Club pilots who race small quadcopters by live video wreck them often, and a bent or cracked frame usually ends their day. A two-person start-up wants to put its first ready-to-fly craft into their hands this season. It needs a first-person-view racing quadcopter: four rotors, a forward camera, and power and radio gear on board. It should be cheap to buy and cheaper to mend.

Pilots will use the packs and cameras they own. They change packs between heats without tools. The battery must be connected last and disconnected first, from outside the craft, with no hand near the rotors. The picture must stay free of rotor shake at all throttle settings. The craft flies nose-down at speed, so the camera must look up from the rotors' plane. After a bad landing, a cheap piece should have given way, one that a screwdriver can replace.

The maker is a small filament-printing workshop. Its printers have 250 mm square beds, and it has no budget for moulds. Assembly is by hand, with a soldering iron; bare circuit boards are bought in.

| Target or limit | Value |
|---|---|
| Yearly volume | 50 |
| Plan over turning propellers, to suit the carrying case | 350 x 350 mm at most |
| Height, aerial fitted | 130 mm at most |
| Mass ready to fly | 450 g at most |
| Full thrust | 3.8 N per rotor |
| Supply at full throttle | 11.1 V, 365 W at most |
| Racing time per pack | 0.1 h |
| Pack | three cells, 1,300 mAh, up to 74 x 35 x 24 mm, XT60 plug |
| Camera | 14 mm wide, M2 screws in its sides |
| Camera angle above rotors' plane | adjustable, at least 15 to 40 degrees |
| Sideways landing load on one side | 25 N without damage |
| Storage | parked car, 60 °C |

# The design

## What the brief loads and limits

- **Flight:** four rotors at 3.8 N give 15.2 N. At an expected 440 g (4.3 N) that is 3.5 times the weight.
- **Landing:** 25 N sideways at one foot, about six times the weight. Above that, something cheap must break.
- **Shake:** the rotors turn at up to 22,000 rpm, or 367 Hz. Hover needs about half that speed, near 195 Hz.

## Five-inch propellers, 180 mm apart

The body must pass between the discs. A 35 mm pack, its power leads and two walls make it 45.6 mm wide at the rim.

| Propeller | Result | Verdict |
|---|---|---|
| 4 inch | 3.8 N needs about 86 W at the shaft; four motors draw about 440 W | over 365 W |
| 5 inch | about 69 W at the shaft, 89 W electrical | taken |
| 6 inch | with the same gap to the body, the plan grows to 358 mm | over 350 mm |

At a 180 mm pitch the discs leave 180 - 127 = 53 mm. That is 3.7 mm each side of the body in plan. A 170 mm pitch would leave 43 mm, and the blades would hit it.

## A ring with the body slung inside

| Frame | For | Against |
|---|---|---|
| Four arms from a hub | little material | the hub fills the middle, so the pack must go above or below it; a corner blow falls on one arm |
| Closed ring | two bars meet at every motor; the middle is free | longer print |

I take the ring. Each side steps inward by 18 mm, which puts the cross bars 72 mm from the middle. With the rear bar at 90 mm, its notch would run out through the body's tail.

The body is a long tub, sloping 11.3 degrees nose up. When the craft pitches forward by that much, the tub flies level. The slope also lets it pass over the front bar and under the rear one, so the frame stays flat and prints in one piece.

Taking one cross bar alone, a motor pulls 84 mm from the front loop: 3.8 x 84 = 320 N mm. On an 8.5 mm rod with a flat underneath (section modulus 55 mm³) that is 6 MPa. The motor rises by 3.8 x 84³ / (3 x 2,000 x 226) = 1.7 mm. A 6 mm rod would give four times as much and let the rotors tilt, so stiffness sets the diameter.

## Keeping rotor shake out of the picture

Screwing the tub to the ring is simpler, but carries every imbalance into the camera and gyroscope. Instead, each cross bar floats between the strands of two loops of 2 mm rubber cord. Two side cords centre the tub.

I estimate the sling at 12 N/mm. With about 0.17 kg on the ring's side and 0.27 kg on the tub's, the reduced mass is 0.104 kg. The resonance is then √(12,000 / 0.104) / 2π = 54 Hz, well under the hover frequency.

At full thrust the sling carries 15.2 x 0.27 / 0.44 = 9.3 N and gives 0.8 mm. The gap between front bar and saddle is 1.2 mm, so it stays open in flight. A landing above about 5 g closes it. Hollowed only on its underside, the lid would leave the rear loops 0.7 mm and touch them at full throttle, so it has a slot right through it above each loop.

A key on the front bar stands in a window with 0.75 mm to each side. It stops the tub before it reaches the propellers.

## Motor, controller and pack

| Item | Needed | Given |
|---|---|---|
| Torque per rotor | 69 W / 2,304 rad/s = 0.03 N m | 4.15 N mm/A x 8 A = 0.033 N m; peak 0.04 |
| Reducer | none | propeller sits on the motor's M5 stud |
| Controller | 8 A, 10 A briefly | 12 A |
| Pack and wiring | 33 A | pack 58 A, fuse 50 A |

Each motor has two 2 x 5 x 2.5 mm ball bearings, with a clip holding the shaft against thrust. Its pad is 8.1 mm thick and slotted for 12 and 16 mm hole patterns. Two M2 x 12 screws with 8 mm washers hold it; the washers keep pressure on the plastic near 10 MPa. Opposite rotors turn the same way, and the clockwise studs have left-hand threads so that their nuts tighten in use.

## Legs that break first

Each skid is a flat loop under a side rail. Its two legs are about 3.7 x 5.5 mm, with chamfered edges (section modulus 34 mm³ together). At 25 N, 33 mm below the shoes, they see 25 x 33 / 34 = 24 MPa. Near 50 N they reach 49 MPa, about the strength of the plastic. The rail, away from its screw holes, then sees at most about 17 MPa in torsion. At the holes the stress is higher and has yet to be worked out; if the rail could break first, it must be thickened there. Two screws renew a skid.

## Pieces for fifty craft a year

A mould is ruled out, and every frame piece fits the 250 mm bed: the ring spans 200 mm, the tub 217.5 mm. PLA would soften in a hot car; PETG softens only near 80 °C and is tougher.

| Piece | Material | Process and what it asks |
|---|---|---|
| Ring | PETG | printed flat and solid; a flat under the rod |
| Tub | PETG | printed open side up; 45 degree undersides on wall lugs |
| Lid | PETG | printed outer face down, tabs up |
| Skid, 2 | PETG | printed on its inner face, strands running round the loop |
| Saddle | PETG | printed on the face that meets the tub |
| Camera bracket | PETG | printed on its foot |
| Distribution board | FR4 | bought bare; all parts soldered on top by hand |
| Motors, propellers, electronics, rubber, screws | various | bought |

## Where the wires and the pack go

The pack sits 19 mm behind the middle to balance the long nose. A fence keeps the 14 AWG power leads from it. They end in an XT60 socket in the open tail, about 35 mm below the propellers' plane and between the rear discs in plan. The plug therefore goes in last and comes out first.

The speed controllers lie under the floor in the air stream. Their wires pass through a hatch and arch under the lid, so the distribution board can be lifted. Motor leads are taped under the cross bars and end in keyed plugs below the tub, with slack for the sling.

The camera tilts by 0 to 35 degrees in its bracket, on top of the tub's slope.

## Building and mending

1. Screw skids and motors to the ring; tape the leads.
2. Melt six inserts into the tub's posts; fit saddle, camera, transmitter, receiver, aerial and buzzer.
3. Solder board, battery socket and controllers on the bench. Drop the controllers through the hatch, then screw down the board and flight controller. Glue the socket into its cradle, and tape and tie the controllers under the floor.
4. Pass the tub's tail under the rear bar and lower its nose onto the front bar. Thread the loops, hook on the side cords and plug in the motors.
5. Test without propellers, unplug, fit propellers, strap in the pack, snap on the lid and plug in.

The rubber can be renewed with the electronics in place. For a new pack, the lid unsnaps and a finger through the floor pushes the old one up.

## Verdicts and weak spots

Some rows below ask for changes that the model that follows doesn't show yet; they must be made before the model is released.

| Target | Verdict |
|---|---|
| 50 a year | no moulds needed; the hours to print and build about one craft a week are to be worked out |
| Plan 350 mm | met: 307 mm over the propellers, before the socket is moved behind them |
| Height 130 mm | met: 112 mm to the aerial's tip |
| Mass 450 g | estimated 440 g (270 bought, 145 printed, 25 board and wires), without the socket's bracket and longer leads. The extension lead's two connectors alone add 8 g, so the whole would pass 450 g: the printed pieces must be lightened; to be weighed with them |
| 3.8 N per rotor | to be tested on a thrust stand |
| 11.1 V, 365 W | 4 x 8 A x 11.1 V plus 4 W of electronics = 359 W; to be tested |
| 0.1 h | to be tested; 80% of the pack allows a mean of 10.4 A, a third of full draw |
| Pack | missed in width. Length is met: there are 74.5 mm between the stops, and even against the rear one a 74 mm pack ends 0.3 mm ahead of the rear rubber loops. Stops 75 mm apart, centred 20 mm behind the middle, would press it 1.2 mm into the loops' ends. Width is 35 mm between fence and lid tabs, with no play, so one of them must be made thinner; height leaves 27.3 - 26.2 - 0.9 = 0.2 mm above a 24 mm pack and the strap |
| Pack change without tools | met: snap lid and strap |
| Plug outside the craft, no hand near the rotors | missed in part: the plug is outside the tub and 35 mm below the propellers' plane, but the hand reaches in under the rear discs. The socket must move to a screwed-on bracket behind them, more than 90 + 63.5 = 153.5 mm from the middle. Packs' own leads may not reach it, so an extension lead must be joined to each pack before it is laid in, and clipped along the bracket, clear of the blades; the balance and the fit in the case then have to be worked out |
| Camera fit and angle | angle met: 11 to 46 degrees. The 14 mm between cheeks gives the camera no play, so they must stand slightly wider |
| Steady picture | to be tested at all throttle settings. Below √2 x 54 = 76 Hz, or 4,600 rpm, the sling magnifies the shake, so the rotors' idle speed must be set well above that. By the estimate the sling gives 0.8 mm at full throttle: the front bar keeps 1.2 - 0.8 = 0.4 mm to the saddle, and the rear loops rise into the lid's slots without touching it. The slots let in some dust |
| 25 N sideways; skid breaks first | 24 MPa in the legs; to be tested |
| 60 °C | PETG suits; creep at motor pads and rubber eyes to be tested |
| Cheap | not costed; the craft and its spares must be priced before release |

Trade-offs I accept:

- With the tub against its stop, the propellers clear it in plan by only about 2.9 mm, so five inches is the largest size. At full thrust the motors' tilt takes up to 0.7 mm of that; what the tub's roll takes is still to be worked out.
- The loops must be knotted at marks 44 mm apart. A shorter loop overloads the saddle's rear lug.
- The lid's 4 mm aerial hole passes a thin dipole, not a circularly polarised aerial.
- The pack has no cut-off, which would drop the craft; a buzzer warns instead.

design.py (build123d, millimetres) builds the pieces and their assembly, and ends with product, the parts list, where each made piece names the folder of its shop programs. Part 1 of 2:

FILE: design.py
"""Printed FPV racing quadcopter: a closed ring with four rotors, and a sloping tub, slung in it on rubber, that holds battery and electronics.

The nose is the raised end, toward -x. Pieces inside the tub are laid out in the tub's own frame, TUB.
"""
import functools
import math

from build123d import *


BASE = (Align.CENTER, Align.CENTER, Align.MIN)
HANG = (Align.CENTER, Align.CENTER, Align.MAX)
SIDES = (-1, 1)

# Ring; its origin lies in the middle, at the rod's centre height
RING_Z = 40
PITCH = 180
HALF = PITCH / 2
ROD_D = 8.5
ROD_FLAT = 3.6  # from the rod's centre down to the flat that it is printed on
ROD_FLAT_HALF = ROD_D * math.sqrt(0.5) - ROD_FLAT
CRANK = 18  # each bar steps inward by this, at 45 degrees
CRANK_AT = 31
CRANK_R = 6
BAR = HALF - CRANK
PAD_TOP = 4.5
PAD_R = 7
PAD_END_R = 4.4
PAD_BORE = 5.8
PAD_SLOT_W = 2.4
MOTOR_HOLES = (16, 12)  # M2 cross pattern of 18 mm motors
WASHER_D, WASHER_BORE, WASHER_T = 8, 2.7, 0.8  # DIN 9021, under the pad: 10 MPa on the plastic at 0.15 N m
KEY, KEY_PLAY = (3, 4.4, 8.7), (4, 1.5)  # on the front bar: a stop that keeps the tub off the propellers
CLEAT_Y = 63  # the middle of its head
CLEAT_STEM, CLEAT_HEAD, CLEAT_H = 4.5, (12, 3), 2.8
LEAD_D, WRAP_W, WRAP_T, WRAP_Y = 1.5, 8, 0.3, 63  # the motor leads lie under the cross bars, in two wraps of tape

# Skid; its origin lies on the side rail's axis
SKID_X, SKID_LEAN, SKID_T = -5, 15, 5.5
SKID_FOOT, SKID_TOP = 40, 18  # half lengths
WINDOW_FOOT, WINDOW_TOP = 33.5, 15
SKID_BAR, SKID_TOP_BAR, SKID_DROP = 3.6, 2.4, 4.6  # the top bar passes under the cleat
SKID_BACK = 7.8  # its inner face
SHOE_X, SHOE_Y, SHOE_OUT = (14, 26.5), (-7.4, -1), 1.4  # at the top of each leg, a shoe takes the rail's flat and inner flank
SKID_SCREW_X, SKID_SCREW_TILT, SKID_SCREW_SEAT = 22, 35, 7.7  # a screw goes up through each shoe toward the rail's axis
SKID_H = (RING_Z - (SKID_BACK - SKID_T / 2) * math.sin(math.radians(SKID_LEAN))) / math.cos(math.radians(SKID_LEAN))

# Tub; its origin lies on the underside, below the middle of the ring
SLOPE = math.degrees(math.atan(1 / 5))
DROP = 6.8
TUB = Pos(0, 0, RING_Z - DROP) * Rot(0, SLOPE, 0)
NOSE, TAIL = -126.5, 90.5
TUB_HALF = 22.3
TAIL_HALF = 17.6
TAPER_FROM = 40
NOSE_R, TAIL_R = 10, 2.5
DEPTH = 27
WALL, FLOOR = 1.6, 2
INNER_HALF = TUB_HALF - WALL
BILGE_H = 12  # the walls round into the floor below this height
BILGE = (4, 7, 3.5)  # by so much at the sides, the nose and the tail
INNER_BILGE = (2.8, 5.7, 5)
RIM_H, RIM_OUT = 6, 0.5
MOUTH_W, SILL, MOUTH_R = 29, 5.4, 3
NOTCH_W, NOTCH_Z, NOTCH_R = 16, 15.3, 2.5
TAB_ROOT = (-34.5, 5.5)
TAB_TIP = (-6, 5.5)
TAB_Y = (17, 52)
POST_X, POST_Y, POST_D, POST_NECK, POST_HEAD_D, POST_H = -1.5, 48, 5.5, 5.5, 7.5, 7.5  # on each tab, for its rubber cord
CORD_D, CORD_BEND, CORD_HOLE = 2, 1.6, 2.4
CORD_SPAN = CLEAT_STEM + CORD_D
LUG_X, LUG_Y, LUG_L, LUG_W, LUG_H = 18.5, 20.5, 14, 7.5, 2.6
WINDOW_W, WINDOW_Z, WINDOW_CORNER = 11, (8, 24.4), 3  # for the camera's lens, in the nose
HATCH_X, HATCH = -29.5, (17, 7)  # the speed controllers go out through the floor here
FINGER_X, FINGER_D = 4, 16  # a finger pushes the pack up here
AERIAL_HOLE = (-22, 15.5)  # the receiver's aerial goes out here
FRONT_BAR = (TUB.inverse() * Pos(-BAR, 0, RING_Z)).position
REAR_BAR = (TUB.inverse() * Pos(BAR, 0, RING_Z)).position
KEY_X = FRONT_BAR.X + FRONT_BAR.Z * math.tan(math.radians(SLOPE))  # where the ring's key enters the floor

# Lid
LID_T = 1.5
LID_INSET = 0.5
LID_FLARE = 1.3  # its tail corners overhang the tub's
LID_SLOT = (-103, 10, 28, 9)  # x, y, length, width
LID_HOLE = (-103, -12, 4)  # x, y, diameter
SNAP_X = (-86, -8, 33)
SNAP_L, SNAP_T, SNAP_H, SNAP_CATCH, SNAP_PLAY = 14, 1.6, 6, 0.7, 0.2
SNAP_TAPER, GUIDE = 2.5, (2, 1.8)  # the front tabs' tapered ends draw the lid home between ribs
STRAP_RELIEF, LOOP_SLOT = (13, 30, 0.3), (10, 4, LID_T)  # in its underside, and right through it above each rear loop

# Each cross bar floats between the upper and lower strands of two rubber loops, which are stretched from eye to eye
LOOP_REACH, EYE_T, EYE_PITCH, EYE_RIM = NOTCH_W / 2, 2.4, 4, 2.4
FRONT_LOOP_Y, REAR_LOOP_Y = 6.2, 15.6
LOOP_FREE, LOOP_TAIL = 44, 48  # each cord is reef-knotted at two marks so far apart, behind its rear eyes; its tails are then trimmed to 6
EYE_Z = (18, DEPTH - 0.6)  # of the lugs inside the tail

# Saddle; it carries the front loops' eyes under the tub
SADDLE_W, SADDLE_H = 18.4, 11.8
SADDLE_NOSE = (-87.5, -82.3)  # at the top and at the bottom
SPINE_W, SPINE_T, FLANGE_T = 9.2, 2, 4.4
SADDLE_SCREWS = [(FRONT_BAR.X + s * 12, 0) for s in SIDES]

# Fastenings
TAPPING_D, TAPPING_L, TAPPING_HEAD, TAPPING_PILOT, TAPPING_CLEAR = 2.9, 9.5, 5.6, 2.3, 3.3
M2, M2_CLEAR = 2, 2.4
GLUE_GAP = 0.15

# Motor 1806, propeller 5 x 3 inch and nut
MOTOR_D, MOTOR_H = 23, 17
MOTOR_BASE_D, MOTOR_BASE_T = 21, 3
MOTOR_TUBE_D, MOTOR_TUBE_H = 7, 12.5
STATOR_D, STATOR_H, STATOR_Z, TEETH = 18, 6, 5.2, 12
MAGNETS, MAGNET_T, AIR_GAP = 14, 1.4, 0.25
SHAFT_D = 2
BEARING_D, BEARING_H = 5, 2.5
CLIP_GROOVE_D, CLIP_T = 1.5, 0.4
STUD_D, STUD_L = 5, 13
PROP_D, PROP_PITCH = 127, 76
HUB_D, HUB_H = 11, 6
BLADE = [(4.2, 6, 2.6), (12, 10.5, 1.8), (22, 14, 1.4), (34, 14, 1.2), (46, 12, 1), (57, 8.5, 0.8), (PROP_D / 2 - 0.1, 4, 0.6)]  # radius, chord, thickness
BLADE_STEEPEST = 30
ROTORS = {"rear right": (1, 1), "front right": (-1, 1), "front left": (-1, -1), "rear left": (1, -1)}

# Battery, 3 cells of 1300 mAh, with pad and strap
BATTERY_X, BATTERY_Y, BATTERY_L, BATTERY_W, BATTERY_H, BATTERY_R = 18.75, 1.2, 72, 34, 22, 3
BATTERY_PAD, BATTERY_PAD_X, SUNK = (8, 26, 1), (-10.5, 20, 49), 0.8
BATTERY_Z = FLOOR - SUNK + BATTERY_PAD[2]
BATTERY_BACK = BATTERY_X + BATTERY_L / 2
STOP_RIB_T, STOP_RIB_Z = 2, {-1: 7.2, 1: SILL}
STOP_RIB_AT = BATTERY_L / 2 + 1.25 + STOP_RIB_T / 2  # packs differ by 2 mm in length; the rear stop keeps them off the rear loops
STRAP_W, STRAP_T, STRAP_SLOT_Y = 10, 0.9, (-16.3, 17.7)
POWER_LEAD_D = 3.2  # 14 AWG
DUCT_W, FENCE_T, FENCE_Z, FENCE_X = 3.4, 1.2, 15.6, ((-18.6, 12.5), (33, 46))  # a fence keeps the power leads from the pack
NIB_X, NIB_L, NIB = (4, 39), 8, 0.7  # they are pressed in past two nibs

# Board stack on the 20 x 20 mm M2 pattern
STACK_X, STACK_PITCH = -74, 20
STACK_HOLES = [(sx * STACK_PITCH / 2, sy * STACK_PITCH / 2) for sx in SIDES for sy in SIDES]
BOSS_D, BOARD_Z, WEB_Z = 6.4, 6, 5.6
INSERT_D, INSERT_L = 3, 4
BOARD_X, BOARD_W, BOARD_T, BOARD_R, BOARD_HOLE = (-13.5, 37), 28, 1.6, 2, 2.2
BOARD_TOP = BOARD_Z + BOARD_T
SPACER_D, SPACER_L = 4, 10
CONTROLLER_W, CONTROLLER_T = 27, 1.2
CONTROLLER_Z = BOARD_TOP + SPACER_L
SOCKET_H = 2.9  # JST SH
INLET_X, INLET_POLES, INLET_HOLE = 33.5, 7.2, 2.2  # solder holes for the power leads, between two more screws
TAIL_HOLES = [(INLET_X, s * STACK_PITCH / 2) for s in SIDES]
BOARD_HOLES = STACK_HOLES + TAIL_HOLES
VIDEO_SOCKET = (-1.5, -10.5)
FEED_D = 1.6  # 20 AWG
FEED_X = 23.5  # the speed controllers' solder holes mirror about this line
FEED_HOLES = {"minus": (4.5, 12, 1.3), "plus": (1.5, 12, 1.3), "signal": (3, 9.5, 0.7)}  # from that line, from the centre line, diameter

# Battery socket; it stands on edge in the open tail, level, so that the plug goes in last and comes out first
XT60_W, XT60_H, XT60_L, XT60_POLES, XT60_PIN, XT60_DEEP, XT60_GRIP = 15.5, 8.2, 16, 7.2, 3.5, 7.5, 13  # XT60 plug standard
WAIST_AT, WAIST_L, WAIST_DEEP = 11.5, 5, 0.7
INLET_AT = (93, -8.8, 14.4)
INLET = Pos(INLET_AT) * Rot(0, -SLOPE, 0) * Rot(90, 0, 0)
CRADLE_X, CRADLE_L, CRADLE_Y, CRADLE_Z, CRADLE_SLOT = 73.5, 13, -2.2, 14, 4.6

# Speed controllers; they lie under the floor, in the air stream, with their motors' plugs
ESC = (20, 12, 4.4)
ESC_X, ESC_Y = {-1: -24, 1: 37}, 10  # front and rear pair
MR30_W, MR30_H, MR30_L, MR30_POLES, MR30_PIN, MR30_DEEP, MR30_GRIP = 12.5, 5.2, 8, 3.5, 2, 5, 7  # MR30 plug standard
TIE_X, TIE_W, TIE_T = (-30, 30.5), 2.5, 1  # a cable tie round each pair
TIE_HEAD, TIE_SLOT = (4.7, 4.7, 3.6), (3.5, 1.3)
TIE_Y = ESC_Y + ESC[1] / 2

# Bought electronics, most of them on foam tape, and the camera's bracket
TAPE = (16, 8, 1)
TAPED_Z = FLOOR + TAPE[2]
ESC_Z = -TAPE[2] - ESC[2] / 2
WALL_Z = 16
VTX, VTX_X = (21, 30, 1.2), -99
AERIAL_SOCKET = (0.5, -13)
AERIAL_D, AERIAL_L, AERIAL_Z = 3, 42, 18  # it stands in the lid's hole, and the lid lifts off over it
CORBEL_W, CORBEL_Z = 6.4, (21.5, DEPTH - 1)  # on the left wall, to hold it
RECEIVER, RECEIVER_X = (17, 11, 3), -33
BUZZER_D, BUZZER_H, BUZZER_X, SOUND_HOLE = 9, 5.5, -58, 3  # it faces a hole in the right wall
CAMERA_X, CAMERA_Z, CAMERA_W, CAMERA_L = -115.5, 13.5, 14, 9
CAMERA_TILT = 20  # set by hand from 0 to 35, which is 11 to 46 degrees above the rotors' plane
CAMERA = Pos(CAMERA_X, 0, CAMERA_Z) * Rot(0, CAMERA_TILT, 0)
LENS_D, LENS_L = 9, 7
CHEEK_T, BRACKET_L, BRACKET_FOOT, BRACKET_BOSS = 2, 7, 2, 7.8
BRACKET_SCREW_Y = 12


def rod_section():
    """Round, with 45 degree flanks down to a flat."""
    k = ROD_D / 2 * math.sqrt(0.5)
    with BuildSketch() as section:
        with BuildLine():
            ThreePointArc((k, -k), (0, ROD_D / 2), (-k, -k))
            Polyline((-k, -k), (-ROD_FLAT_HALF, -ROD_FLAT), (ROD_FLAT_HALF, -ROD_FLAT), (k, -k))
        make_face()
    return section.sketch


def ring_bar():
    with BuildPart() as bar:
        with BuildLine() as path:
            FilletPolyline((HALF, -HALF), (HALF, -CRANK_AT - CRANK), (BAR, -CRANK_AT), (BAR, CRANK_AT), (HALF, CRANK_AT + CRANK), (HALF, HALF), radius=CRANK_R)
        sweep(Plane.XZ.offset(HALF) * Pos(HALF, 0) * rod_section(), path.line)
    return bar.part


def ring_pad():
    with BuildPart() as pad:
        with BuildSketch(Plane.XY.offset(-ROD_FLAT)):
            lean = math.asin((PAD_R - PAD_END_R) / (MOTOR_HOLES[0] / 2))
            side = (PAD_R * math.cos(lean), PAD_R * math.sin(lean))
            end = (PAD_END_R * math.cos(lean), MOTOR_HOLES[0] / 2 + PAD_END_R * math.sin(lean))
            with BuildLine():
                ThreePointArc((side[0], -side[1]), (PAD_R, 0), side)
                ThreePointArc(end, (0, MOTOR_HOLES[0] / 2 + PAD_END_R), (-end[0], end[1]))
                ThreePointArc((-side[0], side[1]), (-PAD_R, 0), (-side[0], -side[1]))
                ThreePointArc((-end[0], -end[1]), (0, -MOTOR_HOLES[0] / 2 - PAD_END_R), (end[0], -end[1]))
                for sx in SIDES:
                    for sy in SIDES:
                        Line((sx * side[0], sy * side[1]), (sx * end[0], sy * end[1]))
            make_face()
        extrude(amount=ROD_FLAT + PAD_TOP)
        chamfer(pad.edges().group_by(Axis.Z)[0], 0.7)
        chamfer(pad.edges().group_by(Axis.Z)[-1], 0.3)
    return pad.part


def ring_cleat(side):
    """A T on the rail's inner side, for the rubber cord."""
    with BuildPart() as cleat:
        with BuildSketch(Plane.XY.offset(-ROD_FLAT)):
            with Locations((0, side * CLEAT_Y)):
                RectangleRounded(*CLEAT_HEAD, 1.2)
            with Locations((0, side * (CLEAT_Y + BAR) / 2)):
                Rectangle(CLEAT_STEM, BAR - CLEAT_Y)
        extrude(amount=CLEAT_H)
        chamfer(cleat.edges().group_by(Axis.Z)[-1], 0.5)
    return cleat.part


def skid_seat(side):
    """A skid's place, from the middle of the ring; its z axis points outward."""
    return Pos(SKID_X, side * BAR) * Rot(0, 0, 90 + 90 * side) * Rot(90 - SKID_LEAN, 0, 0)


def shoe_seats():
    """Where a skid's two screws bear, in its own frame."""
    return [Pos(s * SKID_SCREW_X, 0) * Rot(90 + SKID_LEAN + SKID_SCREW_TILT, 0, 0) * Pos(0, 0, SKID_SCREW_SEAT) for s in SIDES]


def skid_screw_seats():
    return [skid_seat(side) * seat for side in SIDES for seat in shoe_seats()]


@functools.cache
def make_ring():
    with BuildPart() as ring:
        with PolarLocations(0, 4):
            add(ring_bar())
        with PolarLocations(HALF * math.sqrt(2), 4, 45):
            add(ring_pad())
        for side in SIDES:
            add(ring_cleat(side))
        with Locations((-BAR, 0)):
            Box(*KEY, align=BASE)
        chamfer(ring.edges().group_by(Axis.Z)[-1], 0.5)
        with BuildSketch():
            with PolarLocations(HALF * math.sqrt(2), 4, 45):
                Circle(PAD_BORE / 2)
                with GridLocations(0, sum(MOTOR_HOLES) / 2, 1, 2):
                    SlotCenterToCenter((MOTOR_HOLES[0] - MOTOR_HOLES[1]) / 2, PAD_SLOT_W, rotation=90)
        extrude(amount=ROD_D, both=True, mode=Mode.SUBTRACT)
        with Locations(*skid_screw_seats()):  # pilot holes, in the side that a landing compresses
            Cylinder(TAPPING_PILOT / 2, TAPPING_L + 0.6, align=HANG, mode=Mode.SUBTRACT)
    return ring.part


def make_skid():
    """A flat loop that leans outward; y runs up it. A blow from the side breaks it before the rail, and two screws renew it."""
    top, under = -SKID_DROP, -SKID_DROP - SKID_TOP_BAR
    level = Rot(SKID_LEAN - 90, 0, 0)
    with BuildPart() as skid:
        with BuildSketch(Plane.XY.offset(-SKID_BACK)) as loop:
            Polygon((-SKID_FOOT, -SKID_H), (SKID_FOOT, -SKID_H), (SKID_TOP, top), (-SKID_TOP, top), align=None)
            fillet(loop.vertices().group_by(Axis.Y)[0], 2.5)
            with BuildSketch(mode=Mode.SUBTRACT) as window:
                Polygon((-WINDOW_FOOT, SKID_BAR - SKID_H), (WINDOW_FOOT, SKID_BAR - SKID_H), (WINDOW_TOP, under), (-WINDOW_TOP, under), align=None)
                fillet(window.vertices(), 1)
        extrude(amount=SKID_T)
        chamfer(skid.edges().group_by(Axis.Z)[0], 0.4)
        chamfer(skid.edges().group_by(Axis.Z)[-1], 0.7)
        with BuildSketch(Plane.YZ.offset(SHOE_X[0])):
            Polygon((SHOE_Y[1], -SKID_BACK), (SHOE_Y[1], SHOE_OUT), (under + 0.5, SHOE_OUT), (SHOE_Y[0], SKID_T - SKID_BACK), (SHOE_Y[0], -SKID_BACK), align=None)
        shoe = extrude(amount=SHOE_X[1] - SHOE_X[0], dir=(1, 0, 0))
        mirror(shoe, about=Plane.YZ)
        extrude(level * Plane.YZ.location * rod_section(), SKID_FOOT, both=True, mode=Mode.SUBTRACT)
        with Locations(*shoe_seats()):
            Cylinder(TAPPING_CLEAR / 2, SKID_SCREW_SEAT, align=HANG, mode=Mode.SUBTRACT)
            Cylinder(TAPPING_HEAD / 2 + 0.2, SKID_BACK, align=BASE, mode=Mode.SUBTRACT)
        split(bisect_by=Plane(level * Pos(0, 0, -RING_Z)))  # the sole lies flat on the floor
    return skid.part


def tub_plan(z, side, nose, tail, corner=TAIL_R, flare=0):
    """The tub's outline at height z, drawn in by so much at the sides, the nose and the tail."""
    half, end, front, back = TUB_HALF - side, TAIL_HALF - side + flare, NOSE + nose, TAIL - tail
    with BuildSketch(Plane.XY.offset(z)) as plan:
        with BuildLine():
            FilletPolyline((TAPER_FROM, -half), (front, -half), (front, half), (TAPER_FROM, half), radius=NOSE_R - side)
            for s in SIDES:
                TangentArc((TAPER_FROM, s * half), (back, s * end), tangent=(1, 0))
            Line((back, -end), (back, end))
        make_face()
        fillet(plan.vertices().group_by(Axis.X)[-1], corner)
    return plan.sketch


def bilge(bottom, wall, inset):
    """Outlines from the floor up to where the walls stand straight."""
    steps = [k / 5 for k in range(6)]
    return [tub_plan(bottom + (BILGE_H - bottom) * t, wall + inset[0] * (1 - t) ** 3, wall + inset[1] * (1 - t) ** 2, wall + inset[2] * (1 - t) ** 3) for t in steps]


def wall_lug(x, side, inner, heights, thickness):
    """It stands out from a side wall as far as inner; its underside slopes at 45 degrees, to print without support"""
    low, high = heights
    with BuildPart() as lug:
        with BuildSketch(Plane.YZ.offset(x)):
            Polygon((side * inner, high), (side * inner, low), (side * TUB_HALF, low + inner - TUB_HALF), (side * TUB_HALF, high), align=None)
        extrude(amount=thickness / 2, both=True)
    return lug.part


def eyes(bar, y):
    """The four pairs of holes for a cross bar's two loops"""
    with BuildPart() as holes:
        with Locations(Pos(bar) * Rot(0, 90, 0)):
            with GridLocations(EYE_PITCH, 2 * y, 2, 2):
                with Locations(*[(0, 0, s * (LOOP_REACH + EYE_T / 2)) for s in SIDES]):
                    Cylinder(CORD_HOLE / 2, EYE_T)
    return holes.part


def tub_room():
    fence = DUCT_W - INNER_HALF
    with BuildPart() as room:
        loft(bilge(FLOOR, WALL, INNER_BILGE))
        extrude(tub_plan(BILGE_H, WALL, WALL, WALL), DEPTH, dir=(0, 0, 1))
        with BuildSketch(Plane.YZ.offset(TAIL + 1)):  # the open tail
            with Locations((0, SILL + DEPTH / 2)):
                RectangleRounded(MOUTH_W, DEPTH, MOUTH_R)
        extrude(amount=-8)
        for s, height in STOP_RIB_Z.items():  # cross ribs that stop the battery
            with Locations((BATTERY_X + s * STOP_RIB_AT, 0)):
                Box(STOP_RIB_T, 2 * TUB_HALF, height, align=BASE, mode=Mode.SUBTRACT)
        for start, end in FENCE_X:  # the power leads' duct
            with Locations((start, fence)):
                Box(end - start, FENCE_T, FENCE_Z, align=Align.MIN, mode=Mode.SUBTRACT)
        for x in NIB_X:
            with BuildSketch(Plane.YZ.offset(x)):
                Polygon((fence, FENCE_Z), (fence - NIB, FENCE_Z - NIB), (fence, FENCE_Z - 2 * NIB), align=None)
            extrude(amount=NIB_L / 2, both=True, mode=Mode.SUBTRACT)
        with Locations((CRADLE_X, CRADLE_Y)):  # block for the battery socket
            Box(CRADLE_L, TUB_HALF, CRADLE_Z, align=(Align.MIN, Align.MAX, Align.MIN), mode=Mode.SUBTRACT)
        for s in SIDES:  # webs that brace the boards' posts to the walls
            with Locations((STACK_X, s * STACK_PITCH / 2)):
                Box(STACK_PITCH, WALL, WEB_Z, align=BASE, mode=Mode.SUBTRACT)
            with Locations((STACK_X + STACK_PITCH / 2, s * (STACK_PITCH / 2 + TUB_HALF) / 2)):
                Box(WALL, TUB_HALF - STACK_PITCH / 2, WEB_Z, align=BASE, mode=Mode.SUBTRACT)
        for side in SIDES:
            for s in SIDES:  # lugs for the rear loops, and the lid's guide ribs
                add(wall_lug(REAR_BAR.X + s * (LOOP_REACH + EYE_T / 2), side, REAR_LOOP_Y - EYE_RIM, EYE_Z, EYE_T), mode=Mode.SUBTRACT)
                add(wall_lug(SNAP_X[0] + s * (SNAP_L / 2 + SNAP_PLAY + GUIDE[0] / 2), side, INNER_HALF - GUIDE[1], (DEPTH - SNAP_H, DEPTH), GUIDE[0]), mode=Mode.SUBTRACT)
        add(wall_lug(LID_HOLE[0], -1, -LID_HOLE[1] - CORBEL_W / 2, CORBEL_Z, CORBEL_W), mode=Mode.SUBTRACT)  # for the video aerial
    return room.part


def inlet_pocket():
    """The XT60 drops in from above: a back wall takes the push, and two ribs in its waist take the pull"""
    with BuildPart() as pocket:
        with BuildSketch(Plane.XZ.offset(XT60_W / 2)):
            Rectangle(2 * (XT60_L + GLUE_GAP), XT60_H + 2 * GLUE_GAP)
            Rectangle(2 * (XT60_L + 6), CRADLE_SLOT)
            with Locations(*[(-WAIST_AT, s * (XT60_H / 2 + GLUE_GAP)) for s in SIDES]):
                Rectangle(WAIST_L - 2 * GLUE_GAP, 2 * WAIST_DEEP, mode=Mode.SUBTRACT)
        extrude(amount=-XT60_W)
    return pocket.part


def tab_post():
    neck, head = POST_D / 2, POST_HEAD_D / 2
    with BuildPart() as post:
        with BuildSketch(Plane.XZ) as profile:
            Polygon((0, 0), (neck, 0), (neck, POST_NECK), (head, POST_NECK + head - neck), (head, POST_H), (0, POST_H), align=None)
            fillet(profile.vertices().group_by(Axis.Y)[-1].sort_by(Axis.X)[-1], 0.8)
        revolve(axis=Axis.Z)
    return post.part


def barb(grow):
    """Section of the lid's snap tab across the tub; grown, it gives the recess in the wall. The wall springs aside, the tab is stiff."""
    face = INNER_HALF - SNAP_PLAY
    tip = INNER_HALF + SNAP_CATCH + grow
    root = 2.9 - grow / 2
    with BuildSketch(Plane.YZ) as section:
        Polygon((face - SNAP_T, 0), (face - SNAP_T, -SNAP_H), (face - 0.2 + grow, -SNAP_H), (tip, -4.1), (tip, face - tip - root), (face, -root), (face, 0), align=None)
        mirror(about=Plane.YZ)
    return section.sketch


@functools.cache
def make_tub():
    with BuildPart() as tub:
        loft(bilge(0, 0, BILGE))
        extrude(tub_plan(BILGE_H, 0, 0, 0), DEPTH - RIM_H - BILGE_H, dir=(0, 0, 1))
        rim = [(DEPTH - RIM_H, 0), (DEPTH - RIM_H + 0.7, -RIM_OUT), (DEPTH - 0.7, -RIM_OUT), (DEPTH, 0.2)]
        loft([tub_plan(z, inset, inset, 0) for z, inset in rim], ruled=True)
        with BuildSketch() as tabs:
            Polygon((TAB_ROOT[0], TAB_Y[0]), (TAB_ROOT[1], TAB_Y[0]), (TAB_TIP[1], TAB_Y[1]), (TAB_TIP[0], TAB_Y[1]), align=None)
            fillet(tabs.vertices().group_by(Axis.Y)[-1], 3)
            mirror(about=Plane.XZ)
        extrude(amount=FLOOR)
        with Locations(*[(POST_X, s * POST_Y) for s in SIDES]):
            add(tab_post())
        with BuildPart() as lugs:  # beside the strap's slots
            with BuildSketch():
                with Locations(*[(LUG_X, s * LUG_Y) for s in SIDES]):
                    SlotOverall(LUG_L, LUG_W)
            extrude(amount=LUG_H)
            fillet(lugs.edges().group_by(Axis.Z)[-1], 1.5)
        add(tub_room(), mode=Mode.SUBTRACT)
        add(INLET * inlet_pocket(), mode=Mode.SUBTRACT)
        with BuildSketch(Plane.XZ):  # the rear bar passes here without touching
            with Locations((REAR_BAR.X, NOTCH_Z + DEPTH / 2)):
                RectangleRounded(NOTCH_W, DEPTH, NOTCH_R)
        extrude(amount=TUB_HALF + 2, both=True, mode=Mode.SUBTRACT)
        add(eyes(REAR_BAR, REAR_LOOP_Y), mode=Mode.SUBTRACT)
        with BuildSketch(Plane.YZ.offset(NOSE - 1)) as window:  # the lens tilts in this slot, whose corners are cut to print
            with Locations((0, sum(WINDOW_Z) / 2)):
                Rectangle(WINDOW_W, WINDOW_Z[1] - WINDOW_Z[0])
            chamfer(window.vertices(), WINDOW_CORNER)
        extrude(amount=WALL + 3, mode=Mode.SUBTRACT)
        for x in SNAP_X:  # recesses for the lid's barbs
            extrude(Pos(x, 0, DEPTH) * barb(SNAP_PLAY), SNAP_L / 2 + SNAP_PLAY, both=True, mode=Mode.SUBTRACT)
        with Locations(*[(STACK_X + x, y, FLOOR) for x, y in BOARD_HOLES]):  # posts for the boards
            Cylinder(BOSS_D / 2, BOARD_Z - FLOOR, align=BASE)
        with Locations(*[(STACK_X + x, y, BOARD_Z) for x, y in BOARD_HOLES]):
            Cylinder(INSERT_D / 2, INSERT_L + 1, align=HANG, mode=Mode.SUBTRACT)
        with Locations(*SADDLE_SCREWS):  # bosses for the saddle's screws
            Cylinder(BOSS_D / 2, WEB_Z, align=BASE)
            Cylinder(TAPPING_PILOT / 2, WEB_Z, align=BASE, mode=Mode.SUBTRACT)
        with Locations((*LID_HOLE[:2], DEPTH)):  # the video aerial's seat
            Cylinder(AERIAL_D / 2 + GLUE_GAP, DEPTH / 2, align=HANG, mode=Mode.SUBTRACT)
        with Locations((BUZZER_X, INNER_HALF, WALL_Z)):  # sound hole
            Cylinder(SOUND_HOLE / 2, 4 * WALL, rotation=(90, 0, 0), mode=Mode.SUBTRACT)
        with BuildSketch(Plane.XY.offset(FLOOR)):  # recesses for the battery's pads and the cable ties
            with Locations(*[(x, BATTERY_Y) for x in BATTERY_PAD_X]):
                Rectangle(BATTERY_PAD[0] + 1, BATTERY_PAD[1] + 1)
            with Locations(*[(x, 0) for x in TIE_X]):
                Rectangle(TIE_SLOT[0], 2 * TIE_Y)
        extrude(amount=-SUNK, mode=Mode.SUBTRACT)
        with BuildSketch(Plane.XY.offset(-1)):  # openings in the floor
            with Locations((HATCH_X, 0)):
                RectangleRounded(*HATCH, 1)
            with Locations((FINGER_X, 0)):
                Circle(FINGER_D / 2)
            with Locations((KEY_X, 0)):
                Rectangle(KEY[0] + KEY_PLAY[0], KEY[1] + KEY_PLAY[1])
            with Locations(*[(x, s * (TIE_Y + TIE_T / 2)) for x in TIE_X for s in SIDES]):
                Rectangle(*TIE_SLOT)
            with Locations(*[(LUG_X, y) for y in STRAP_SLOT_Y]):
                Rectangle(STRAP_W + 1, 1.5)
            with Locations(AERIAL_HOLE):
                Circle(CORD_HOLE / 2)
            with Locations(*[(CAMERA_X, s * BRACKET_SCREW_Y) for s in SIDES]):
                Circle(TAPPING_CLEAR / 2)
        extrude(amount=FLOOR + 3, mode=Mode.SUBTRACT)
    return tub.part


def snap_tabs():
    """A pair, with tapered ends"""
    root, tip = SNAP_L / 2, SNAP_L / 2 - SNAP_TAPER
    with BuildPart() as tabs:
        extrude(barb(0), SNAP_L, both=True)
        with BuildSketch(Plane.XZ):
            Polygon((-root, 1), (-root, -1), (-tip, -SNAP_H), (tip, -SNAP_H), (root, -1), (root, 1), align=None)
        extrude(amount=TUB_HALF, both=True, mode=Mode.INTERSECT)
    return tabs.part


def make_lid():
    with BuildPart() as lid:
        extrude(tub_plan(0, LID_INSET, LID_INSET, -LID_INSET, corner=1, flare=LID_FLARE), LID_T, dir=(0, 0, 1))
        chamfer(lid.edges().group_by(Axis.Z)[-1], 0.5)
        with BuildSketch():
            with Locations(LID_SLOT[:2]):
                SlotOverall(*LID_SLOT[2:])
            with Locations(LID_HOLE[:2]):
                Circle(LID_HOLE[2] / 2)
        extrude(amount=LID_T, mode=Mode.SUBTRACT)
        with Locations((LUG_X, BATTERY_Y)):
            Box(*STRAP_RELIEF, align=BASE, mode=Mode.SUBTRACT)
        with Locations(*[(REAR_BAR.X, s * REAR_LOOP_Y) for s in SIDES]):
            Box(*LOOP_SLOT, align=BASE, mode=Mode.SUBTRACT)
        with Locations(*[(x, 0) for x in SNAP_X]):
            add(snap_tabs())
    return lid.part


def make_saddle():
    """Under the tub, in the tub's frame, and screwed on from below."""
    front, back = FRONT_BAR.X - LOOP_REACH, FRONT_BAR.X + LOOP_REACH
    with BuildPart() as saddle:
        with BuildSketch(Plane.XZ):
            Polygon((SADDLE_NOSE[0], 0), (SADDLE_NOSE[0], -FLANGE_T), (SADDLE_NOSE[1], -SADDLE_H), (front, -SADDLE_H), (front, 0), align=None)
            Polygon((back, 0), (back, -SADDLE_H), (back + EYE_T, -SADDLE_H), (back + EYE_T, 0), align=None)
        extrude(amount=SADDLE_W / 2, both=True)
        with Locations((FRONT_BAR.X, 0)):
            Box(2 * LOOP_REACH, SPINE_W, SPINE_T, align=HANG)
        with BuildSketch():  # flange for the rear screw
            with Locations(SADDLE_SCREWS[1]):
                Circle(SPINE_W / 2)
                Rectangle(SADDLE_SCREWS[1][0] - back, SPINE_W, align=(Align.MAX, Align.CENTER))
        extrude(amount=-FLANGE_T)
        with Locations(*[(front - EYE_T, s * FRONT_LOOP_Y, FRONT_BAR.Z + EYE_PITCH) for s in SIDES]):  # pockets for the loops' bights
            Box(SADDLE_H, CORD_HOLE + 0.4, SADDLE_H, align=(Align.MAX, Align.CENTER, Align.MAX), mode=Mode.SUBTRACT)
        add(eyes(FRONT_BAR, FRONT_LOOP_Y), mode=Mode.SUBTRACT)
        with Locations((KEY_X, 0)):  # window for the ring's key
            Box(KEY[0] + KEY_PLAY[0], KEY[1] + KEY_PLAY[1], SPINE_T, align=HANG, mode=Mode.SUBTRACT)
        with Locations(*SADDLE_SCREWS):
            Cylinder(TAPPING_CLEAR / 2, FLANGE_T, align=HANG, mode=Mode.SUBTRACT)
            with Locations((0, 0, -FLANGE_T)):
                Cylinder(TAPPING_HEAD / 2 + 0.2, SADDLE_H, align=HANG, mode=Mode.SUBTRACT)
    return saddle.part


def make_camera_bracket():
    """Two cheeks on a thin foot, with a screw boss outside each"""
    pivot = CAMERA_Z - FLOOR
    with BuildPart() as bracket:
        with BuildSketch(Plane.XZ):
            Rectangle(BRACKET_L, pivot, align=(Align.CENTER, Align.MIN))
            with Locations((0, pivot)):
                Circle(BRACKET_L / 2)
                Circle(M2_CLEAR / 2, mode=Mode.SUBTRACT)
        extrude(amount=CAMERA_W / 2 + CHEEK_T, both=True)
        with BuildSketch():
            SlotCenterToCenter(2 * BRACKET_SCREW_Y, BRACKET_L, rotation=90)
            with GridLocations(0, 2 * BRACKET_SCREW_Y, 1, 2):
                Circle(TAPPING_PILOT / 2, mode=Mode.SUBTRACT)
        extrude(amount=BRACKET_BOSS)
        with BuildSketch(Plane.YZ):
            with Locations((0, BRACKET_FOOT + pivot)):
                RectangleRounded(CAMERA_W, 2 * pivot, 1)
        extrude(amount=BRACKET_L, both=True, mode=Mode.SUBTRACT)
    return bracket.part


def feed_hole(sx, sy, pole):
    """Where a speed controller's wire is soldered into the distribution board."""
    dx, y, _ = FEED_HOLES[pole]
    return FEED_X + sx * dx, sy * y


def make_distribution_board():
    """Its origin is the middle of the stack's four mounting holes"""
    with BuildPart() as board:
        with BuildSketch():
            with Locations((sum(BOARD_X) / 2, 0)):
                RectangleRounded(BOARD_X[1] - BOARD_X[0], BOARD_W, BOARD_R)
            with Locations(*BOARD_HOLES):
                Circle(BOARD_HOLE / 2, mode=Mode.SUBTRACT)
            with Locations(*[(INLET_X, s * INLET_POLES / 2) for s in SIDES]):
                Circle(INLET_HOLE / 2, mode=Mode.SUBTRACT)
            for pole, (_, _, d) in FEED_HOLES.items():
                with Locations(*[feed_hole(sx, sy, pole) for sx, sy in ROTORS.values()]):
                    Circle(d / 2, mode=Mode.SUBTRACT)
        extrude(amount=BOARD_T)
    return board.part


# Bought pieces


def make_motor_base():
    with BuildPart() as base:
        with BuildSketch():
            Circle(MOTOR_BASE_D / 2)
            with PolarLocations(MOTOR_BASE_D / 2, 4, 45):
                Circle(3.4, mode=Mode.SUBTRACT)
            with GridLocations(MOTOR_HOLES[0], 0, 2, 1):
                Circle(M2 / 2, mode=Mode.SUBTRACT)
            with GridLocations(0, MOTOR_HOLES[1], 1, 2):
                Circle(M2 / 2, mode=Mode.SUBTRACT)
        extrude(amount=MOTOR_BASE_T)
        Cylinder(MOTOR_TUBE_D / 2, MOTOR_TUBE_H, align=BASE)
        Cylinder(BEARING_D / 2 - 0.5, MOTOR_TUBE_H, align=BASE, mode=Mode.SUBTRACT)
        with Locations((0, 0, 0), (0, 0, MOTOR_TUBE_H - BEARING_H)):
            Cylinder(BEARING_D / 2, BEARING_H, align=BASE, mode=Mode.SUBTRACT)
    return base.part


def make_motor_stator():
    with BuildPart() as stator:
        with BuildSketch(Plane.XY.offset(STATOR_Z)):
            Circle(STATOR_D / 2)
            with PolarLocations(STATOR_D / 2, TEETH, 180 / TEETH):
                Rectangle(2, 1, mode=Mode.SUBTRACT)
            Circle(STATOR_D / 2 - 0.8, mode=Mode.SUBTRACT)
            Circle(MOTOR_TUBE_D / 2 + 1.3)
            with PolarLocations(STATOR_D / 3, TEETH):
                Rectangle(STATOR_D / 3.5, 1.4)
            Circle(MOTOR_TUBE_D / 2, mode=Mode.SUBTRACT)
        extrude(amount=STATOR_H)
        with BuildPart(mode=Mode.PRIVATE) as coil:
            with BuildSketch(Plane.YZ.offset(MOTOR_TUBE_D / 2 + 1.6)):
                SlotOverall(STATOR_H + 2.6, 2.5, rotation=90)
            extrude(amount=2.8)
        with Locations((0, 0, STATOR_Z + STATOR_H / 2)):
            with PolarLocations(0, TEETH):
                add(coil.part)
    return stator.part


def make_motor_bearing():
    with BuildPart() as bearing:
        Cylinder(BEARING_D / 2, BEARING_H, align=BASE)
        Cylinder(SHAFT_D / 2 + 0.02, BEARING_H, align=BASE, mode=Mode.SUBTRACT)
    return bearing.part


def make_motor_bell():
    """Steel ring with its magnets, spoked cap, shaft and M5 propeller stud."""
    rim, bore = MOTOR_D / 2, STATOR_D / 2 + AIR_GAP + MAGNET_T
    skirt, cap = MOTOR_BASE_T + 0.5, MOTOR_TUBE_H + 0.8
    shaft, groove, stud = SHAFT_D / 2, CLIP_GROOVE_D / 2, STUD_D / 2
    with BuildPart() as bell:
        with BuildSketch(Plane.XZ):
            Polygon((0, -1.2), (shaft, -1.2), (shaft, -CLIP_T - 0.05), (groove, -CLIP_T - 0.05), (groove, -0.05), (shaft, -0.05), (shaft, MOTOR_TUBE_H + 0.05),
                    (shaft + 0.5, MOTOR_TUBE_H + 0.05), (shaft + 0.5, cap), (bore, cap), (bore, skirt), (rim, skirt), (rim, cap + 0.6), (rim - 1.2, cap + 1.6),
                    (HUB_D / 2, cap + 2), (HUB_D / 2, MOTOR_H), (stud, MOTOR_H), (stud, MOTOR_H + STUD_L - 0.5), (stud - 0.5, MOTOR_H + STUD_L), (0, MOTOR_H + STUD_L), align=None)
        revolve(axis=Axis.Z)
        with BuildSketch(Plane.XY.offset(cap - 0.1)):
            with PolarLocations(rim * 0.68, 6):
                SlotOverall(5.5, 3.2, rotation=90)
        extrude(amount=3, mode=Mode.SUBTRACT)
        with Locations((0, 0, STATOR_Z + STATOR_H / 2)):
            with PolarLocations(STATOR_D / 2 + AIR_GAP + (MAGNET_T + 0.2) / 2, MAGNETS):
                Box(MAGNET_T + 0.2, 3.4, STATOR_H + 1)
    return bell.part


def make_motor_clip():
    with BuildPart() as clip:
        with BuildSketch():
            Circle(2)
            Circle(CLIP_GROOVE_D / 2, mode=Mode.SUBTRACT)
            Rectangle(3, 1.2, align=(Align.MIN, Align.CENTER), mode=Mode.SUBTRACT)
        extrude(amount=CLIP_T)
    return clip.part


def aerofoil(radius, chord, thickness, hand):
    """The leading edge points to +y and lies high when hand is 1: anticlockwise from above."""
    angle = min(math.degrees(math.atan(PROP_PITCH / (2 * math.pi * radius))), BLADE_STEEPEST)
    with BuildSketch(Plane.YZ.offset(radius)) as section:
        with BuildLine(Pos(0, HUB_H / 2) * Rot(0, 0, hand * angle)):
            lead, trail = (hand * 0.45 * chord, 0), (-hand * 0.55 * chord, 0)
            Spline(lead, (hand * 0.15 * chord, 0.7 * thickness), trail)
            Spline(trail, (hand * 0.15 * chord, -0.3 * thickness), lead)
        make_face()
    return section.sketch


def propeller(hand):
    with BuildPart() as blade:
        loft([aerofoil(*row, hand) for row in BLADE])
    with BuildPart() as prop:
        Cylinder(HUB_D / 2, HUB_H, align=BASE)
        with PolarLocations(0, 2):
            add(blade.part)
        Cylinder(STUD_D / 2 + 0.02, HUB_H, align=BASE, mode=Mode.SUBTRACT)
    return prop.part


def make_propeller_cw():
    return propeller(-1)


def make_propeller_ccw():
    return propeller(1)


def make_lock_nut():
    """ISO 7040 M5."""
    with BuildPart() as nut:
        with BuildSketch():
            RegularPolygon(4, 6, major_radius=False)
        extrude(amount=4.7)
        with Locations((0, 0, 4.7)):
            Cone(3.75, 3.2, 1.5, align=BASE)
        Cylinder(STUD_D / 2, 7, align=BASE, mode=Mode.SUBTRACT)
    return nut.part


def cap_screw(length):
    """ISO 4762 M2."""
    with BuildPart() as screw:
        Cylinder(1.9, 2, align=BASE)
        chamfer(screw.edges().group_by(Axis.Z)[-1], 0.15)
        Cylinder(M2 / 2, length, align=HANG)
        with BuildSketch(Plane.XY.offset(2)):
            RegularPolygon(0.75, 6, major_radius=False)
        extrude(amount=-1.1, mode=Mode.SUBTRACT)
    return screw.part


def make_camera_screw():
    """ISO 4017 M2 x 4."""
    with BuildPart() as screw:
        with BuildSketch():
            RegularPolygon(2, 6, major_radius=False)
        extrude(amount=1.4)
        Cylinder(M2 / 2, 4, align=HANG)
    return screw.part


def make_tapping_screw():
    with BuildPart() as screw:
        with BuildSketch(Plane.XZ):
            Polygon((0, -TAPPING_L), (0.3, -TAPPING_L), (TAPPING_D / 2, 2.3 - TAPPING_L), (TAPPING_D / 2, 0), (TAPPING_HEAD / 2, 0), (TAPPING_HEAD / 2, 1.3), (1.8, 2.4), (0, 2.4), align=None)
        revolve(axis=Axis.Z)
        with Locations((0, 0, 2.4)):
            Box(3, 0.6, 2.4, mode=Mode.SUBTRACT)
            Box(0.6, 3, 2.4, mode=Mode.SUBTRACT)
    return screw.part


def sleeve(outside, bore, length, align=BASE):
    """A washer, spacer or insert"""
    with BuildPart() as part:
        Cylinder(outside / 2, length, align=align)
        Cylinder(bore / 2, length, align=align, mode=Mode.SUBTRACT)
    return part.part


def slab(size):
    """A piece of tape or pad."""
    with BuildPart() as part:
        Box(*size, align=BASE)
    return part.part


def make_cable_tie():
    """Closed round a pair of speed controllers and the floor above them."""
    top, low = FLOOR - SUNK, ESC_Z - ESC[2] / 2
    with BuildPart() as tie:
        with BuildSketch(Plane.YZ):
            with Locations((0, (top + low) / 2)):
                RectangleRounded(2 * (TIE_Y + TIE_T), top - low + 2 * TIE_T, TIE_T)
                Rectangle(2 * TIE_Y, top - low, mode=Mode.SUBTRACT)
        extrude(amount=TIE_W / 2, both=True)
        with Locations((0, 0, low - TIE_T)):
            Box(*TIE_HEAD, align=BASE)
    return tie.part


def make_lead_wrap():
    """Tape round the rod and the three leads under it; the rod runs along x."""
    r, leave, low = ROD_D / 2, math.radians(25), -ROD_FLAT - LEAD_D
    x, y = r * math.cos(leave), -r * math.sin(leave)
    with BuildPart() as wrap:
        with BuildSketch(Plane.YZ):
            with BuildLine():
                ThreePointArc((x, y), (0, r), (-x, y))
                Polyline((-x, y), (-1.5 * LEAD_D, low), (1.5 * LEAD_D, low), (x, y))
            inside = make_face()
            offset(amount=WRAP_T, kind=Kind.INTERSECTION)
            add(inside, mode=Mode.SUBTRACT)
        extrude(amount=WRAP_W / 2, both=True)
    return wrap.part


def make_bar_loop():
    """Threaded through two pairs of eyes, over and under the bar, which runs along z; stretched by a quarter and knotted; the knot isn't drawn"""
    r, eye, end = CORD_D / 2, EYE_PITCH / 2, LOOP_REACH + EYE_T - 0.4
    round_bar, bend = ROD_D / 2 + r, Vector(LOOP_REACH + 0.2, eye + CORD_BEND)
    turn = math.degrees(math.atan2(bend.Y, bend.X) + math.acos((round_bar + CORD_BEND) / bend.length))
    normal = Vector(1, 0).rotate(Axis.Z, turn)
    with BuildPart() as loop:
        with BuildLine() as path:
            over = CenterArc((0, 0), round_bar, 90, turn - 90)
            run = Line(over @ 1, bend - normal * CORD_BEND)
            TangentArc(run @ 1, (bend.X, eye), tangent=run % 1)
            Line((bend.X, eye), (end, eye))
            TangentArc((end, eye), (end + eye, 0), tangent=(1, 0))
        with BuildSketch(Plane.YZ):
            with Locations((round_bar, 0)):
                Circle(r)
        sweep(path=path.line)
        mirror(about=Plane.YZ)
        mirror(about=Plane.XZ)
    return loop.part


def rubber_cord(side):
    """An endless ring, stretched by a fifth: round the tab's post, over the cleat's horns and under its stem."""
    r = CORD_D / 2
    round_post, neck = POST_D / 2 + r, POST_NECK - r
    behind, low, high = CLEAT_Y + CLEAT_HEAD[1] / 2 + r + 0.2, -ROD_FLAT - r, CLEAT_H - ROD_FLAT + r
    with BuildPart() as cord:
        for s in SIDES:
            start = tub_point(POST_X, side * (POST_Y - round_post), neck)
            on_tab = [tub_point(POST_X + s * round_post, side * y, neck) for y in (POST_Y, POST_Y + 2)]
            on_cleat = [(s, CLEAT_Y - 2.5, high), (s, behind, high), (s, behind, low), (0, behind, low)]
            marks = rounded(on_tab + [ring_point(k * CORD_SPAN / 2, side * y, z) for k, y, z in on_cleat], CORD_BEND)
            with BuildLine() as path:
                TangentArc(start, on_tab[0], tangent=tub_way(s, 0, 0))
                for n, ((a, way), (b, _)) in enumerate(zip(marks, marks[1:])):
                    TangentArc(a, b, tangent=way) if n % 2 else Line(a, b)
            with BuildSketch(Plane(start, z_dir=tub_way(s, 0, 0))) as section:
                Circle(r)
            sweep(section.sketch, path.line)
    return cord.part


def make_left_rubber_cord():
    return rubber_cord(-1)


def make_right_rubber_cord():
    return rubber_cord(1)


def make_battery():
    with BuildPart() as battery:
        Box(BATTERY_L, BATTERY_W, BATTERY_H, align=BASE)
        fillet(battery.edges(), BATTERY_R)
        with Locations((BATTERY_L / 2 + 2, -3, BATTERY_H / 2)):  # balance plug, JST XH, folded against the end on a short lead
            Box(4, 12.4, 5.5, align=HANG)
            with GridLocations(0, 2.5, 1, 4):
                Box(2, 1.6, 2, align=HANG, mode=Mode.SUBTRACT)
    return battery.part


def make_battery_strap():
    """Round the pack, through the floor, and under the rear speed controllers' wires."""
    top, (left, right) = BATTERY_Z + BATTERY_H, STRAP_SLOT_Y
    left, right, low = left + STRAP_T / 2, right - STRAP_T / 2, -FEED_D
    near, far = BATTERY_Y - BATTERY_W / 2, BATTERY_Y + BATTERY_W / 2
    with BuildPart() as strap:
        with BuildSketch(Plane.YZ) as loop:
            Polygon((left, 0), (left + 1, low), (right - 1, low), (right, 0), (right, BATTERY_Z + 0.6), (far, BATTERY_Z + BATTERY_R - 1), (far, top), (near, top), align=None)
            fillet(loop.vertices().group_by(Axis.Y)[-1], BATTERY_R)
            inside = loop.sketch_local
            offset(amount=STRAP_T)
            add(inside, mode=Mode.SUBTRACT)
        extrude(amount=STRAP_W / 2, both=True)
    return strap.part


def xt60_key(shrink):
    """The XT60's keyed section, about the poles' plane."""
    with BuildSketch(Plane.YZ) as key:
        Rectangle(XT60_W - 2 * shrink, XT60_H - 2 * shrink)
        chamfer(key.vertices().group_by(Axis.X)[0], 2.4 - shrink / 2)
    return key.sketch


def make_battery_socket():
    """XT60 with pins, on the distribution board's leads; its origin is the middle of its mouth."""
    with BuildPart() as socket:
        Box(XT60_L, XT60_W, XT60_H, align=(Align.MAX, Align.CENTER, Align.CENTER))
        extrude(xt60_key(0.9), -XT60_DEEP, mode=Mode.SUBTRACT)
        with BuildSketch(Plane.YZ.offset(-XT60_DEEP)):
            with GridLocations(XT60_POLES, 0, 2, 1):
                Circle(XT60_PIN / 2)
        extrude(amount=XT60_DEEP - 1)
        with Locations(*[(-WAIST_AT, 0, s * XT60_H / 2) for s in SIDES]):  # the waist of its grip
            Box(WAIST_L, XT60_W, 2 * WAIST_DEEP, mode=Mode.SUBTRACT)
    return socket.part


def make_battery_plug():
    with BuildPart() as plug:
        extrude(xt60_key(0), XT60_GRIP)
        extrude(xt60_key(0.95), 0.2 - XT60_DEEP)
        with BuildSketch(Plane.YZ):
            with GridLocations(XT60_POLES, 0, 2, 1):
                Circle(XT60_PIN / 2)
        extrude(amount=-XT60_DEEP, mode=Mode.SUBTRACT)
        with Locations(*[(XT60_GRIP / 2, 0, s * XT60_H / 2) for s in SIDES]):  # finger grips
            with GridLocations(2, 0, 5, 1):
                Box(1, XT60_W / 2, 0.8, mode=Mode.SUBTRACT)
    return plug.part


def make_flight_controller():
    edge = CONTROLLER_W / 2
    with BuildPart() as board:
        with BuildSketch():
            RectangleRounded(CONTROLLER_W, CONTROLLER_W, BOARD_R)
            with Locations(*STACK_HOLES):
                Circle(BOARD_HOLE / 2, mode=Mode.SUBTRACT)
        extrude(amount=CONTROLLER_T)
        with Locations((0, 0, CONTROLLER_T)):
            Box(7, 7, 1, rotation=(0, 0, 45), align=BASE)  # processor
            with Locations((0, 9)):
                Box(4, 4, 0.9, align=BASE)  # gyroscope and accelerometer
            with Locations((0, -9)):
                Box(5, 4, 1.5, align=BASE)  # flight log memory
            with Locations((2.6 - edge, 0)):
                Box(5.2, 7.5, 2.6, align=BASE)  # micro USB, reached with an angled plug
            with Locations((-edge, 0, 0.35)):
                Box(8, 6.9, 1.9, align=BASE, mode=Mode.SUBTRACT)
            with Locations(*[(edge - 2.1, s * 3.5) for s in SIDES]):
                Box(4.2, 5, SOCKET_H, align=BASE)  # sockets for receiver and buzzer
        with Locations((2.1 - edge, 0)):
            Box(4.2, 10, SOCKET_H, align=HANG)  # socket for the harness
    return board.part


def make_speed_controller():
    """In its shrink sleeve."""
    with BuildPart() as esc:
        Box(*ESC)
        fillet(esc.edges().filter_by(Axis.X), 1.6)
    return esc.part


def mr30_key(shrink):
    """The MR30's keyed section, about the poles' plane."""
    with BuildSketch(Plane.YZ) as key:
        Rectangle(MR30_W - 2 * shrink, MR30_H - 2 * shrink)
        chamfer(key.vertices().group_by(Axis.X)[0], 1.4 - shrink / 2)
    return key.sketch


def make_motor_socket():
    """Soldered straight onto a speed controller's three pads; its origin is the middle of its mouth."""
    with BuildPart() as socket:
        extrude(mr30_key(0), -MR30_L)
        extrude(mr30_key(0.7), -MR30_DEEP, mode=Mode.SUBTRACT)
        with BuildSketch(Plane.YZ.offset(-MR30_DEEP)):
            with GridLocations(MR30_POLES, 0, 3, 1):
                Circle(MR30_PIN / 2)
        extrude(amount=MR30_DEEP - 0.8)
    return socket.part


def make_motor_plug():
    with BuildPart() as plug:
        extrude(mr30_key(0), MR30_GRIP)
        extrude(mr30_key(0.75), 0.2 - MR30_DEEP)
        with BuildSketch(Plane.YZ):
            with GridLocations(MR30_POLES, 0, 3, 1):
                Circle(MR30_PIN / 2)
        extrude(amount=-MR30_DEEP, mode=Mode.SUBTRACT)
        with Locations(*[(MR30_GRIP / 2, 0, s * MR30_H / 2) for s in SIDES]):  # finger grips
            with GridLocations(2, 0, 3, 1):
                Box(1, MR30_W / 2, 0.8, mode=Mode.SUBTRACT)
    return plug.part

def make_video_aerial():
    """A sleeve dipole in a thin tube; its upper 26 mm radiate."""
    with BuildPart() as aerial:
        Cylinder(AERIAL_D / 2, AERIAL_L, align=BASE)
        fillet(aerial.edges().group_by(Axis.Z)[-1], 1.2)
    return aerial.part


def make_video_transmitter():
    with BuildPart() as vtx:
        Box(*VTX, align=BASE)
        with Locations((0, 0, VTX[2])):
            with Locations((2, 3)):
                Box(14, 18, 2.4, align=BASE)  # screening can
            with Locations((-7.8, 3)):
                Box(4, 7, 3.5, align=BASE)  # socket for the camera
            with Locations((5, -9)):
                Box(4, 3, 3.5, align=BASE)  # socket for the supply
            with Locations((-7.8, LID_SLOT[1])):
                Cylinder(1.5, 2, align=BASE)  # channel button, under the lid's slot
            with Locations(AERIAL_SOCKET):
                Cylinder(1, 1.3, align=BASE)  # U.FL aerial socket
    return vtx.part


def make_receiver():
    with BuildPart() as receiver:
        Box(*RECEIVER[:2], 1, align=BASE)
        with Locations((2, 0)):
            Box(9, 8, RECEIVER[2], align=BASE)  # screened radio
    return receiver.part


def make_buzzer():
    with BuildPart() as buzzer:
        Cylinder(BUZZER_D / 2, BUZZER_H, align=BASE)
        Cylinder(1, 1.5, align=BASE, mode=Mode.SUBTRACT)
    return buzzer.part


def make_camera():
    """It looks along -x; its origin lies between the two side screws."""
    with BuildPart() as camera:
        Box(CAMERA_L, CAMERA_W, CAMERA_W)
        fillet(camera.edges().filter_by(Axis.X), 1.5)
        with BuildSketch(Plane.YZ.offset(-CAMERA_L / 2)):
            Circle(LENS_D / 2)
        extrude(amount=-LENS_L)
        with Locations((-CAMERA_L / 2 - LENS_L, 0)):
            Cone(LENS_D / 2 - 1, LENS_D / 4, 1, rotation=(0, 90, 0), align=BASE, mode=Mode.SUBTRACT)
        with Locations(*[(0, s * CAMERA_W / 2) for s in SIDES]):
            Cylinder(M2 / 2, 6, rotation=(90, 0, 0), mode=Mode.SUBTRACT)
    return camera.part


# Places and wiring


def tub_point(x, y, z):
    return (TUB * Pos(x, y, z)).position


def tub_way(x, y, z):
    return tub_point(x, y, z) - tub_point(0, 0, 0)


def ring_point(x, y, z):
    return Vector(x, y, RING_Z + z)


def on_wall(x, side, gap=0):
    """Flat on the inside of a wall, gap away from it."""
    return TUB * Pos(x, side * (INNER_HALF - gap), WALL_Z) * Rot(side * 90, 0, 0)


def esc_place(sx, sy):
    """Its x axis points to the motor's plug."""
    return TUB * Pos(ESC_X[sx], sy * ESC_Y, ESC_Z) * Rot(0, 0, 90 - 90 * sx)


def inlet_point(x, pole):
    """On the axis of one of the XT60's poles, x behind the socket's mouth."""
    return (TUB * INLET * Pos(x, pole * XT60_POLES / 2)).position


def rounded(corners, radius):
    """Points and directions along a line through corners, at its ends and at both ends of each bend."""
    runs = [b - a for a, b in zip(corners, corners[1:])]
    room = [run.length * (0.95 if n in (0, len(runs) - 1) else 0.48) for n, run in enumerate(runs)]
    marks = [(corners[0], runs[0].normalized())]
    for n, corner in enumerate(corners[1:-1]):
        coming, going = runs[n].normalized(), runs[n + 1].normalized()
        cut = min(max(radius * math.tan(math.radians(coming.get_angle(going)) / 2), radius / 2), room[n], room[n + 1])
        marks += [(corner - coming * cut, coming), (corner + going * cut, going)]
    return marks + [(corners[-1], runs[-1].normalized())]


def wire(d, finish, corners):
    return {"d": d, "finish": finish, "through": [["frame", point, way] for point, way in rounded(corners, 3.3 * d)]}


def tub_wire(d, finish, *corners):
    return wire(d, finish, [tub_point(*corner) for corner in corners])


def phase_wire(sx, sy, k):
    """One of a motor's three leads (k = -1, 0, 1): down beside the pad, under the cross bar, and in a slack bow to its plug."""
    low, high = -ROD_FLAT - LEAD_D / 2, PAD_TOP + MOTOR_BASE_T / 2
    dx, rim = LEAD_D * k, HALF - MOTOR_BASE_D / 2 * math.sqrt(0.5)
    drop = rim - 4.4
    skew = -dx * math.tan(math.radians(22.5))
    on_ring = [(rim + 1.1 * k, rim - 1.1 * k, high), (drop + 1.1 * k, drop - 1.1 * k, high), (drop + 1.6 * k, drop + 1.2 * k, low - 1),
               (HALF + dx, drop - 9 - skew, low), (HALF + dx, CRANK_AT + CRANK + skew, low), (BAR + dx, CRANK_AT + skew, low)]
    end, pole = ESC_X[sx] + sx * (ESC[0] / 2 + MR30_L + MR30_GRIP), ESC_Y - MR30_POLES * k
    if sx < 0:
        on_ring += [(BAR + dx, TUB_HALF + 2 + skew, low), (BAR - 7 + dx, TUB_HALF - 5 + skew, low)]
        under_tub = [(end - 7, pole, ESC_Z), (end, pole, ESC_Z)]
    else:
        under_tub = [(end + 7 + dx, TUB_HALF + 1, ESC_Z), (end + 7 + dx, pole, ESC_Z), (end, pole, ESC_Z)]
    return wire(LEAD_D, "black rubber", [ring_point(sx * x, sy * y, z) for x, y, z in on_ring] + [tub_point(x, sy * y, z) for x, y, z in under_tub])


def feed_wire(sx, sy, pole):
    """From the distribution board through the floor to a speed controller. Its arch under the lid lets the board lift clear of the tub."""
    d, finish, row, across = {"minus": (FEED_D, "black rubber", 2, 3.5), "plus": (FEED_D, "red plastic", 1, 1), "signal": (0.8, "white plastic", 0, -1.2)}[pole]
    x, y = feed_hole(sx, sy, pole)
    arch, down, lane = DEPTH - 2.2 - 1.7 * row, HATCH_X + HATCH[0] / 2 - 2 - 1.7 * row, sy * (1.7 + 0.85 * sx)
    level, end, at = -1.2 - 1.7 * row, ESC_X[sx] - sx * ESC[0] / 2, sy * (ESC_Y + across)
    inside = [(STACK_X + x, y, BOARD_TOP), (STACK_X + x, y, arch), (down, lane, arch), (down, lane, level)]
    if sx < 0:
        under = [(end + 4.5 + 1.7 * row, lane, level), (end + 4.5 + 1.7 * row, at, ESC_Z - 1.2), (end, at, ESC_Z - 1.2)]
    else:
        flat = -FEED_D / 2 - 0.05
        under = [(FINGER_X - FINGER_D - 0.4 * row, lane, level), (FINGER_X - FINGER_D / 2 - 1.7 * row, at, flat), (LUG_X + STRAP_W / 2 + 2, at, flat), (end, at, ESC_Z + 1.8)]
    return tub_wire(d, finish, *inside, *under)


def power_lead(pole):
    """From the distribution board along the duct to the socket in the tail; pole is 1 for plus, which lies above minus."""
    x, y, duct, z = STACK_X + INLET_X, -pole * INLET_POLES / 2, DUCT_W / 2 - INNER_HALF, 10.3 + 1.65 * pole
    arch = BOARD_TOP + 3.7 * POWER_LEAD_D
    corners = [(x, y, BOARD_TOP), (x, y, arch), (-23.5, duct, z + 6.5), (-6, duct, z), (TAPER_FROM + 4, duct, z), (BATTERY_BACK + 2.25, duct + 0.8, z - 0.9)]
    return wire(POWER_LEAD_D, "red plastic" if pole > 0 else "black rubber", [tub_point(*corner) for corner in corners] + [inlet_point(-XT60_L - 8, pole), inlet_point(-XT60_L, pole)])


def battery_lead(pole):
    """The pack's own lead: out under the rear bar and through the tail, and round to its plug."""
    y, z = MOUTH_W / 2 - 3, 11 + 1.8 * pole
    turn = inlet_point(XT60_GRIP + 3.3 * POWER_LEAD_D, pole)
    beside = turn + Vector(0, y - INLET_AT[1], 0)
    return wire(POWER_LEAD_D, "red plastic" if pole > 0 else "black rubber", [tub_point(BATTERY_BACK, y, z), tub_point(CRADLE_X + 5, y, z), beside, turn, inlet_point(XT60_GRIP, pole)])
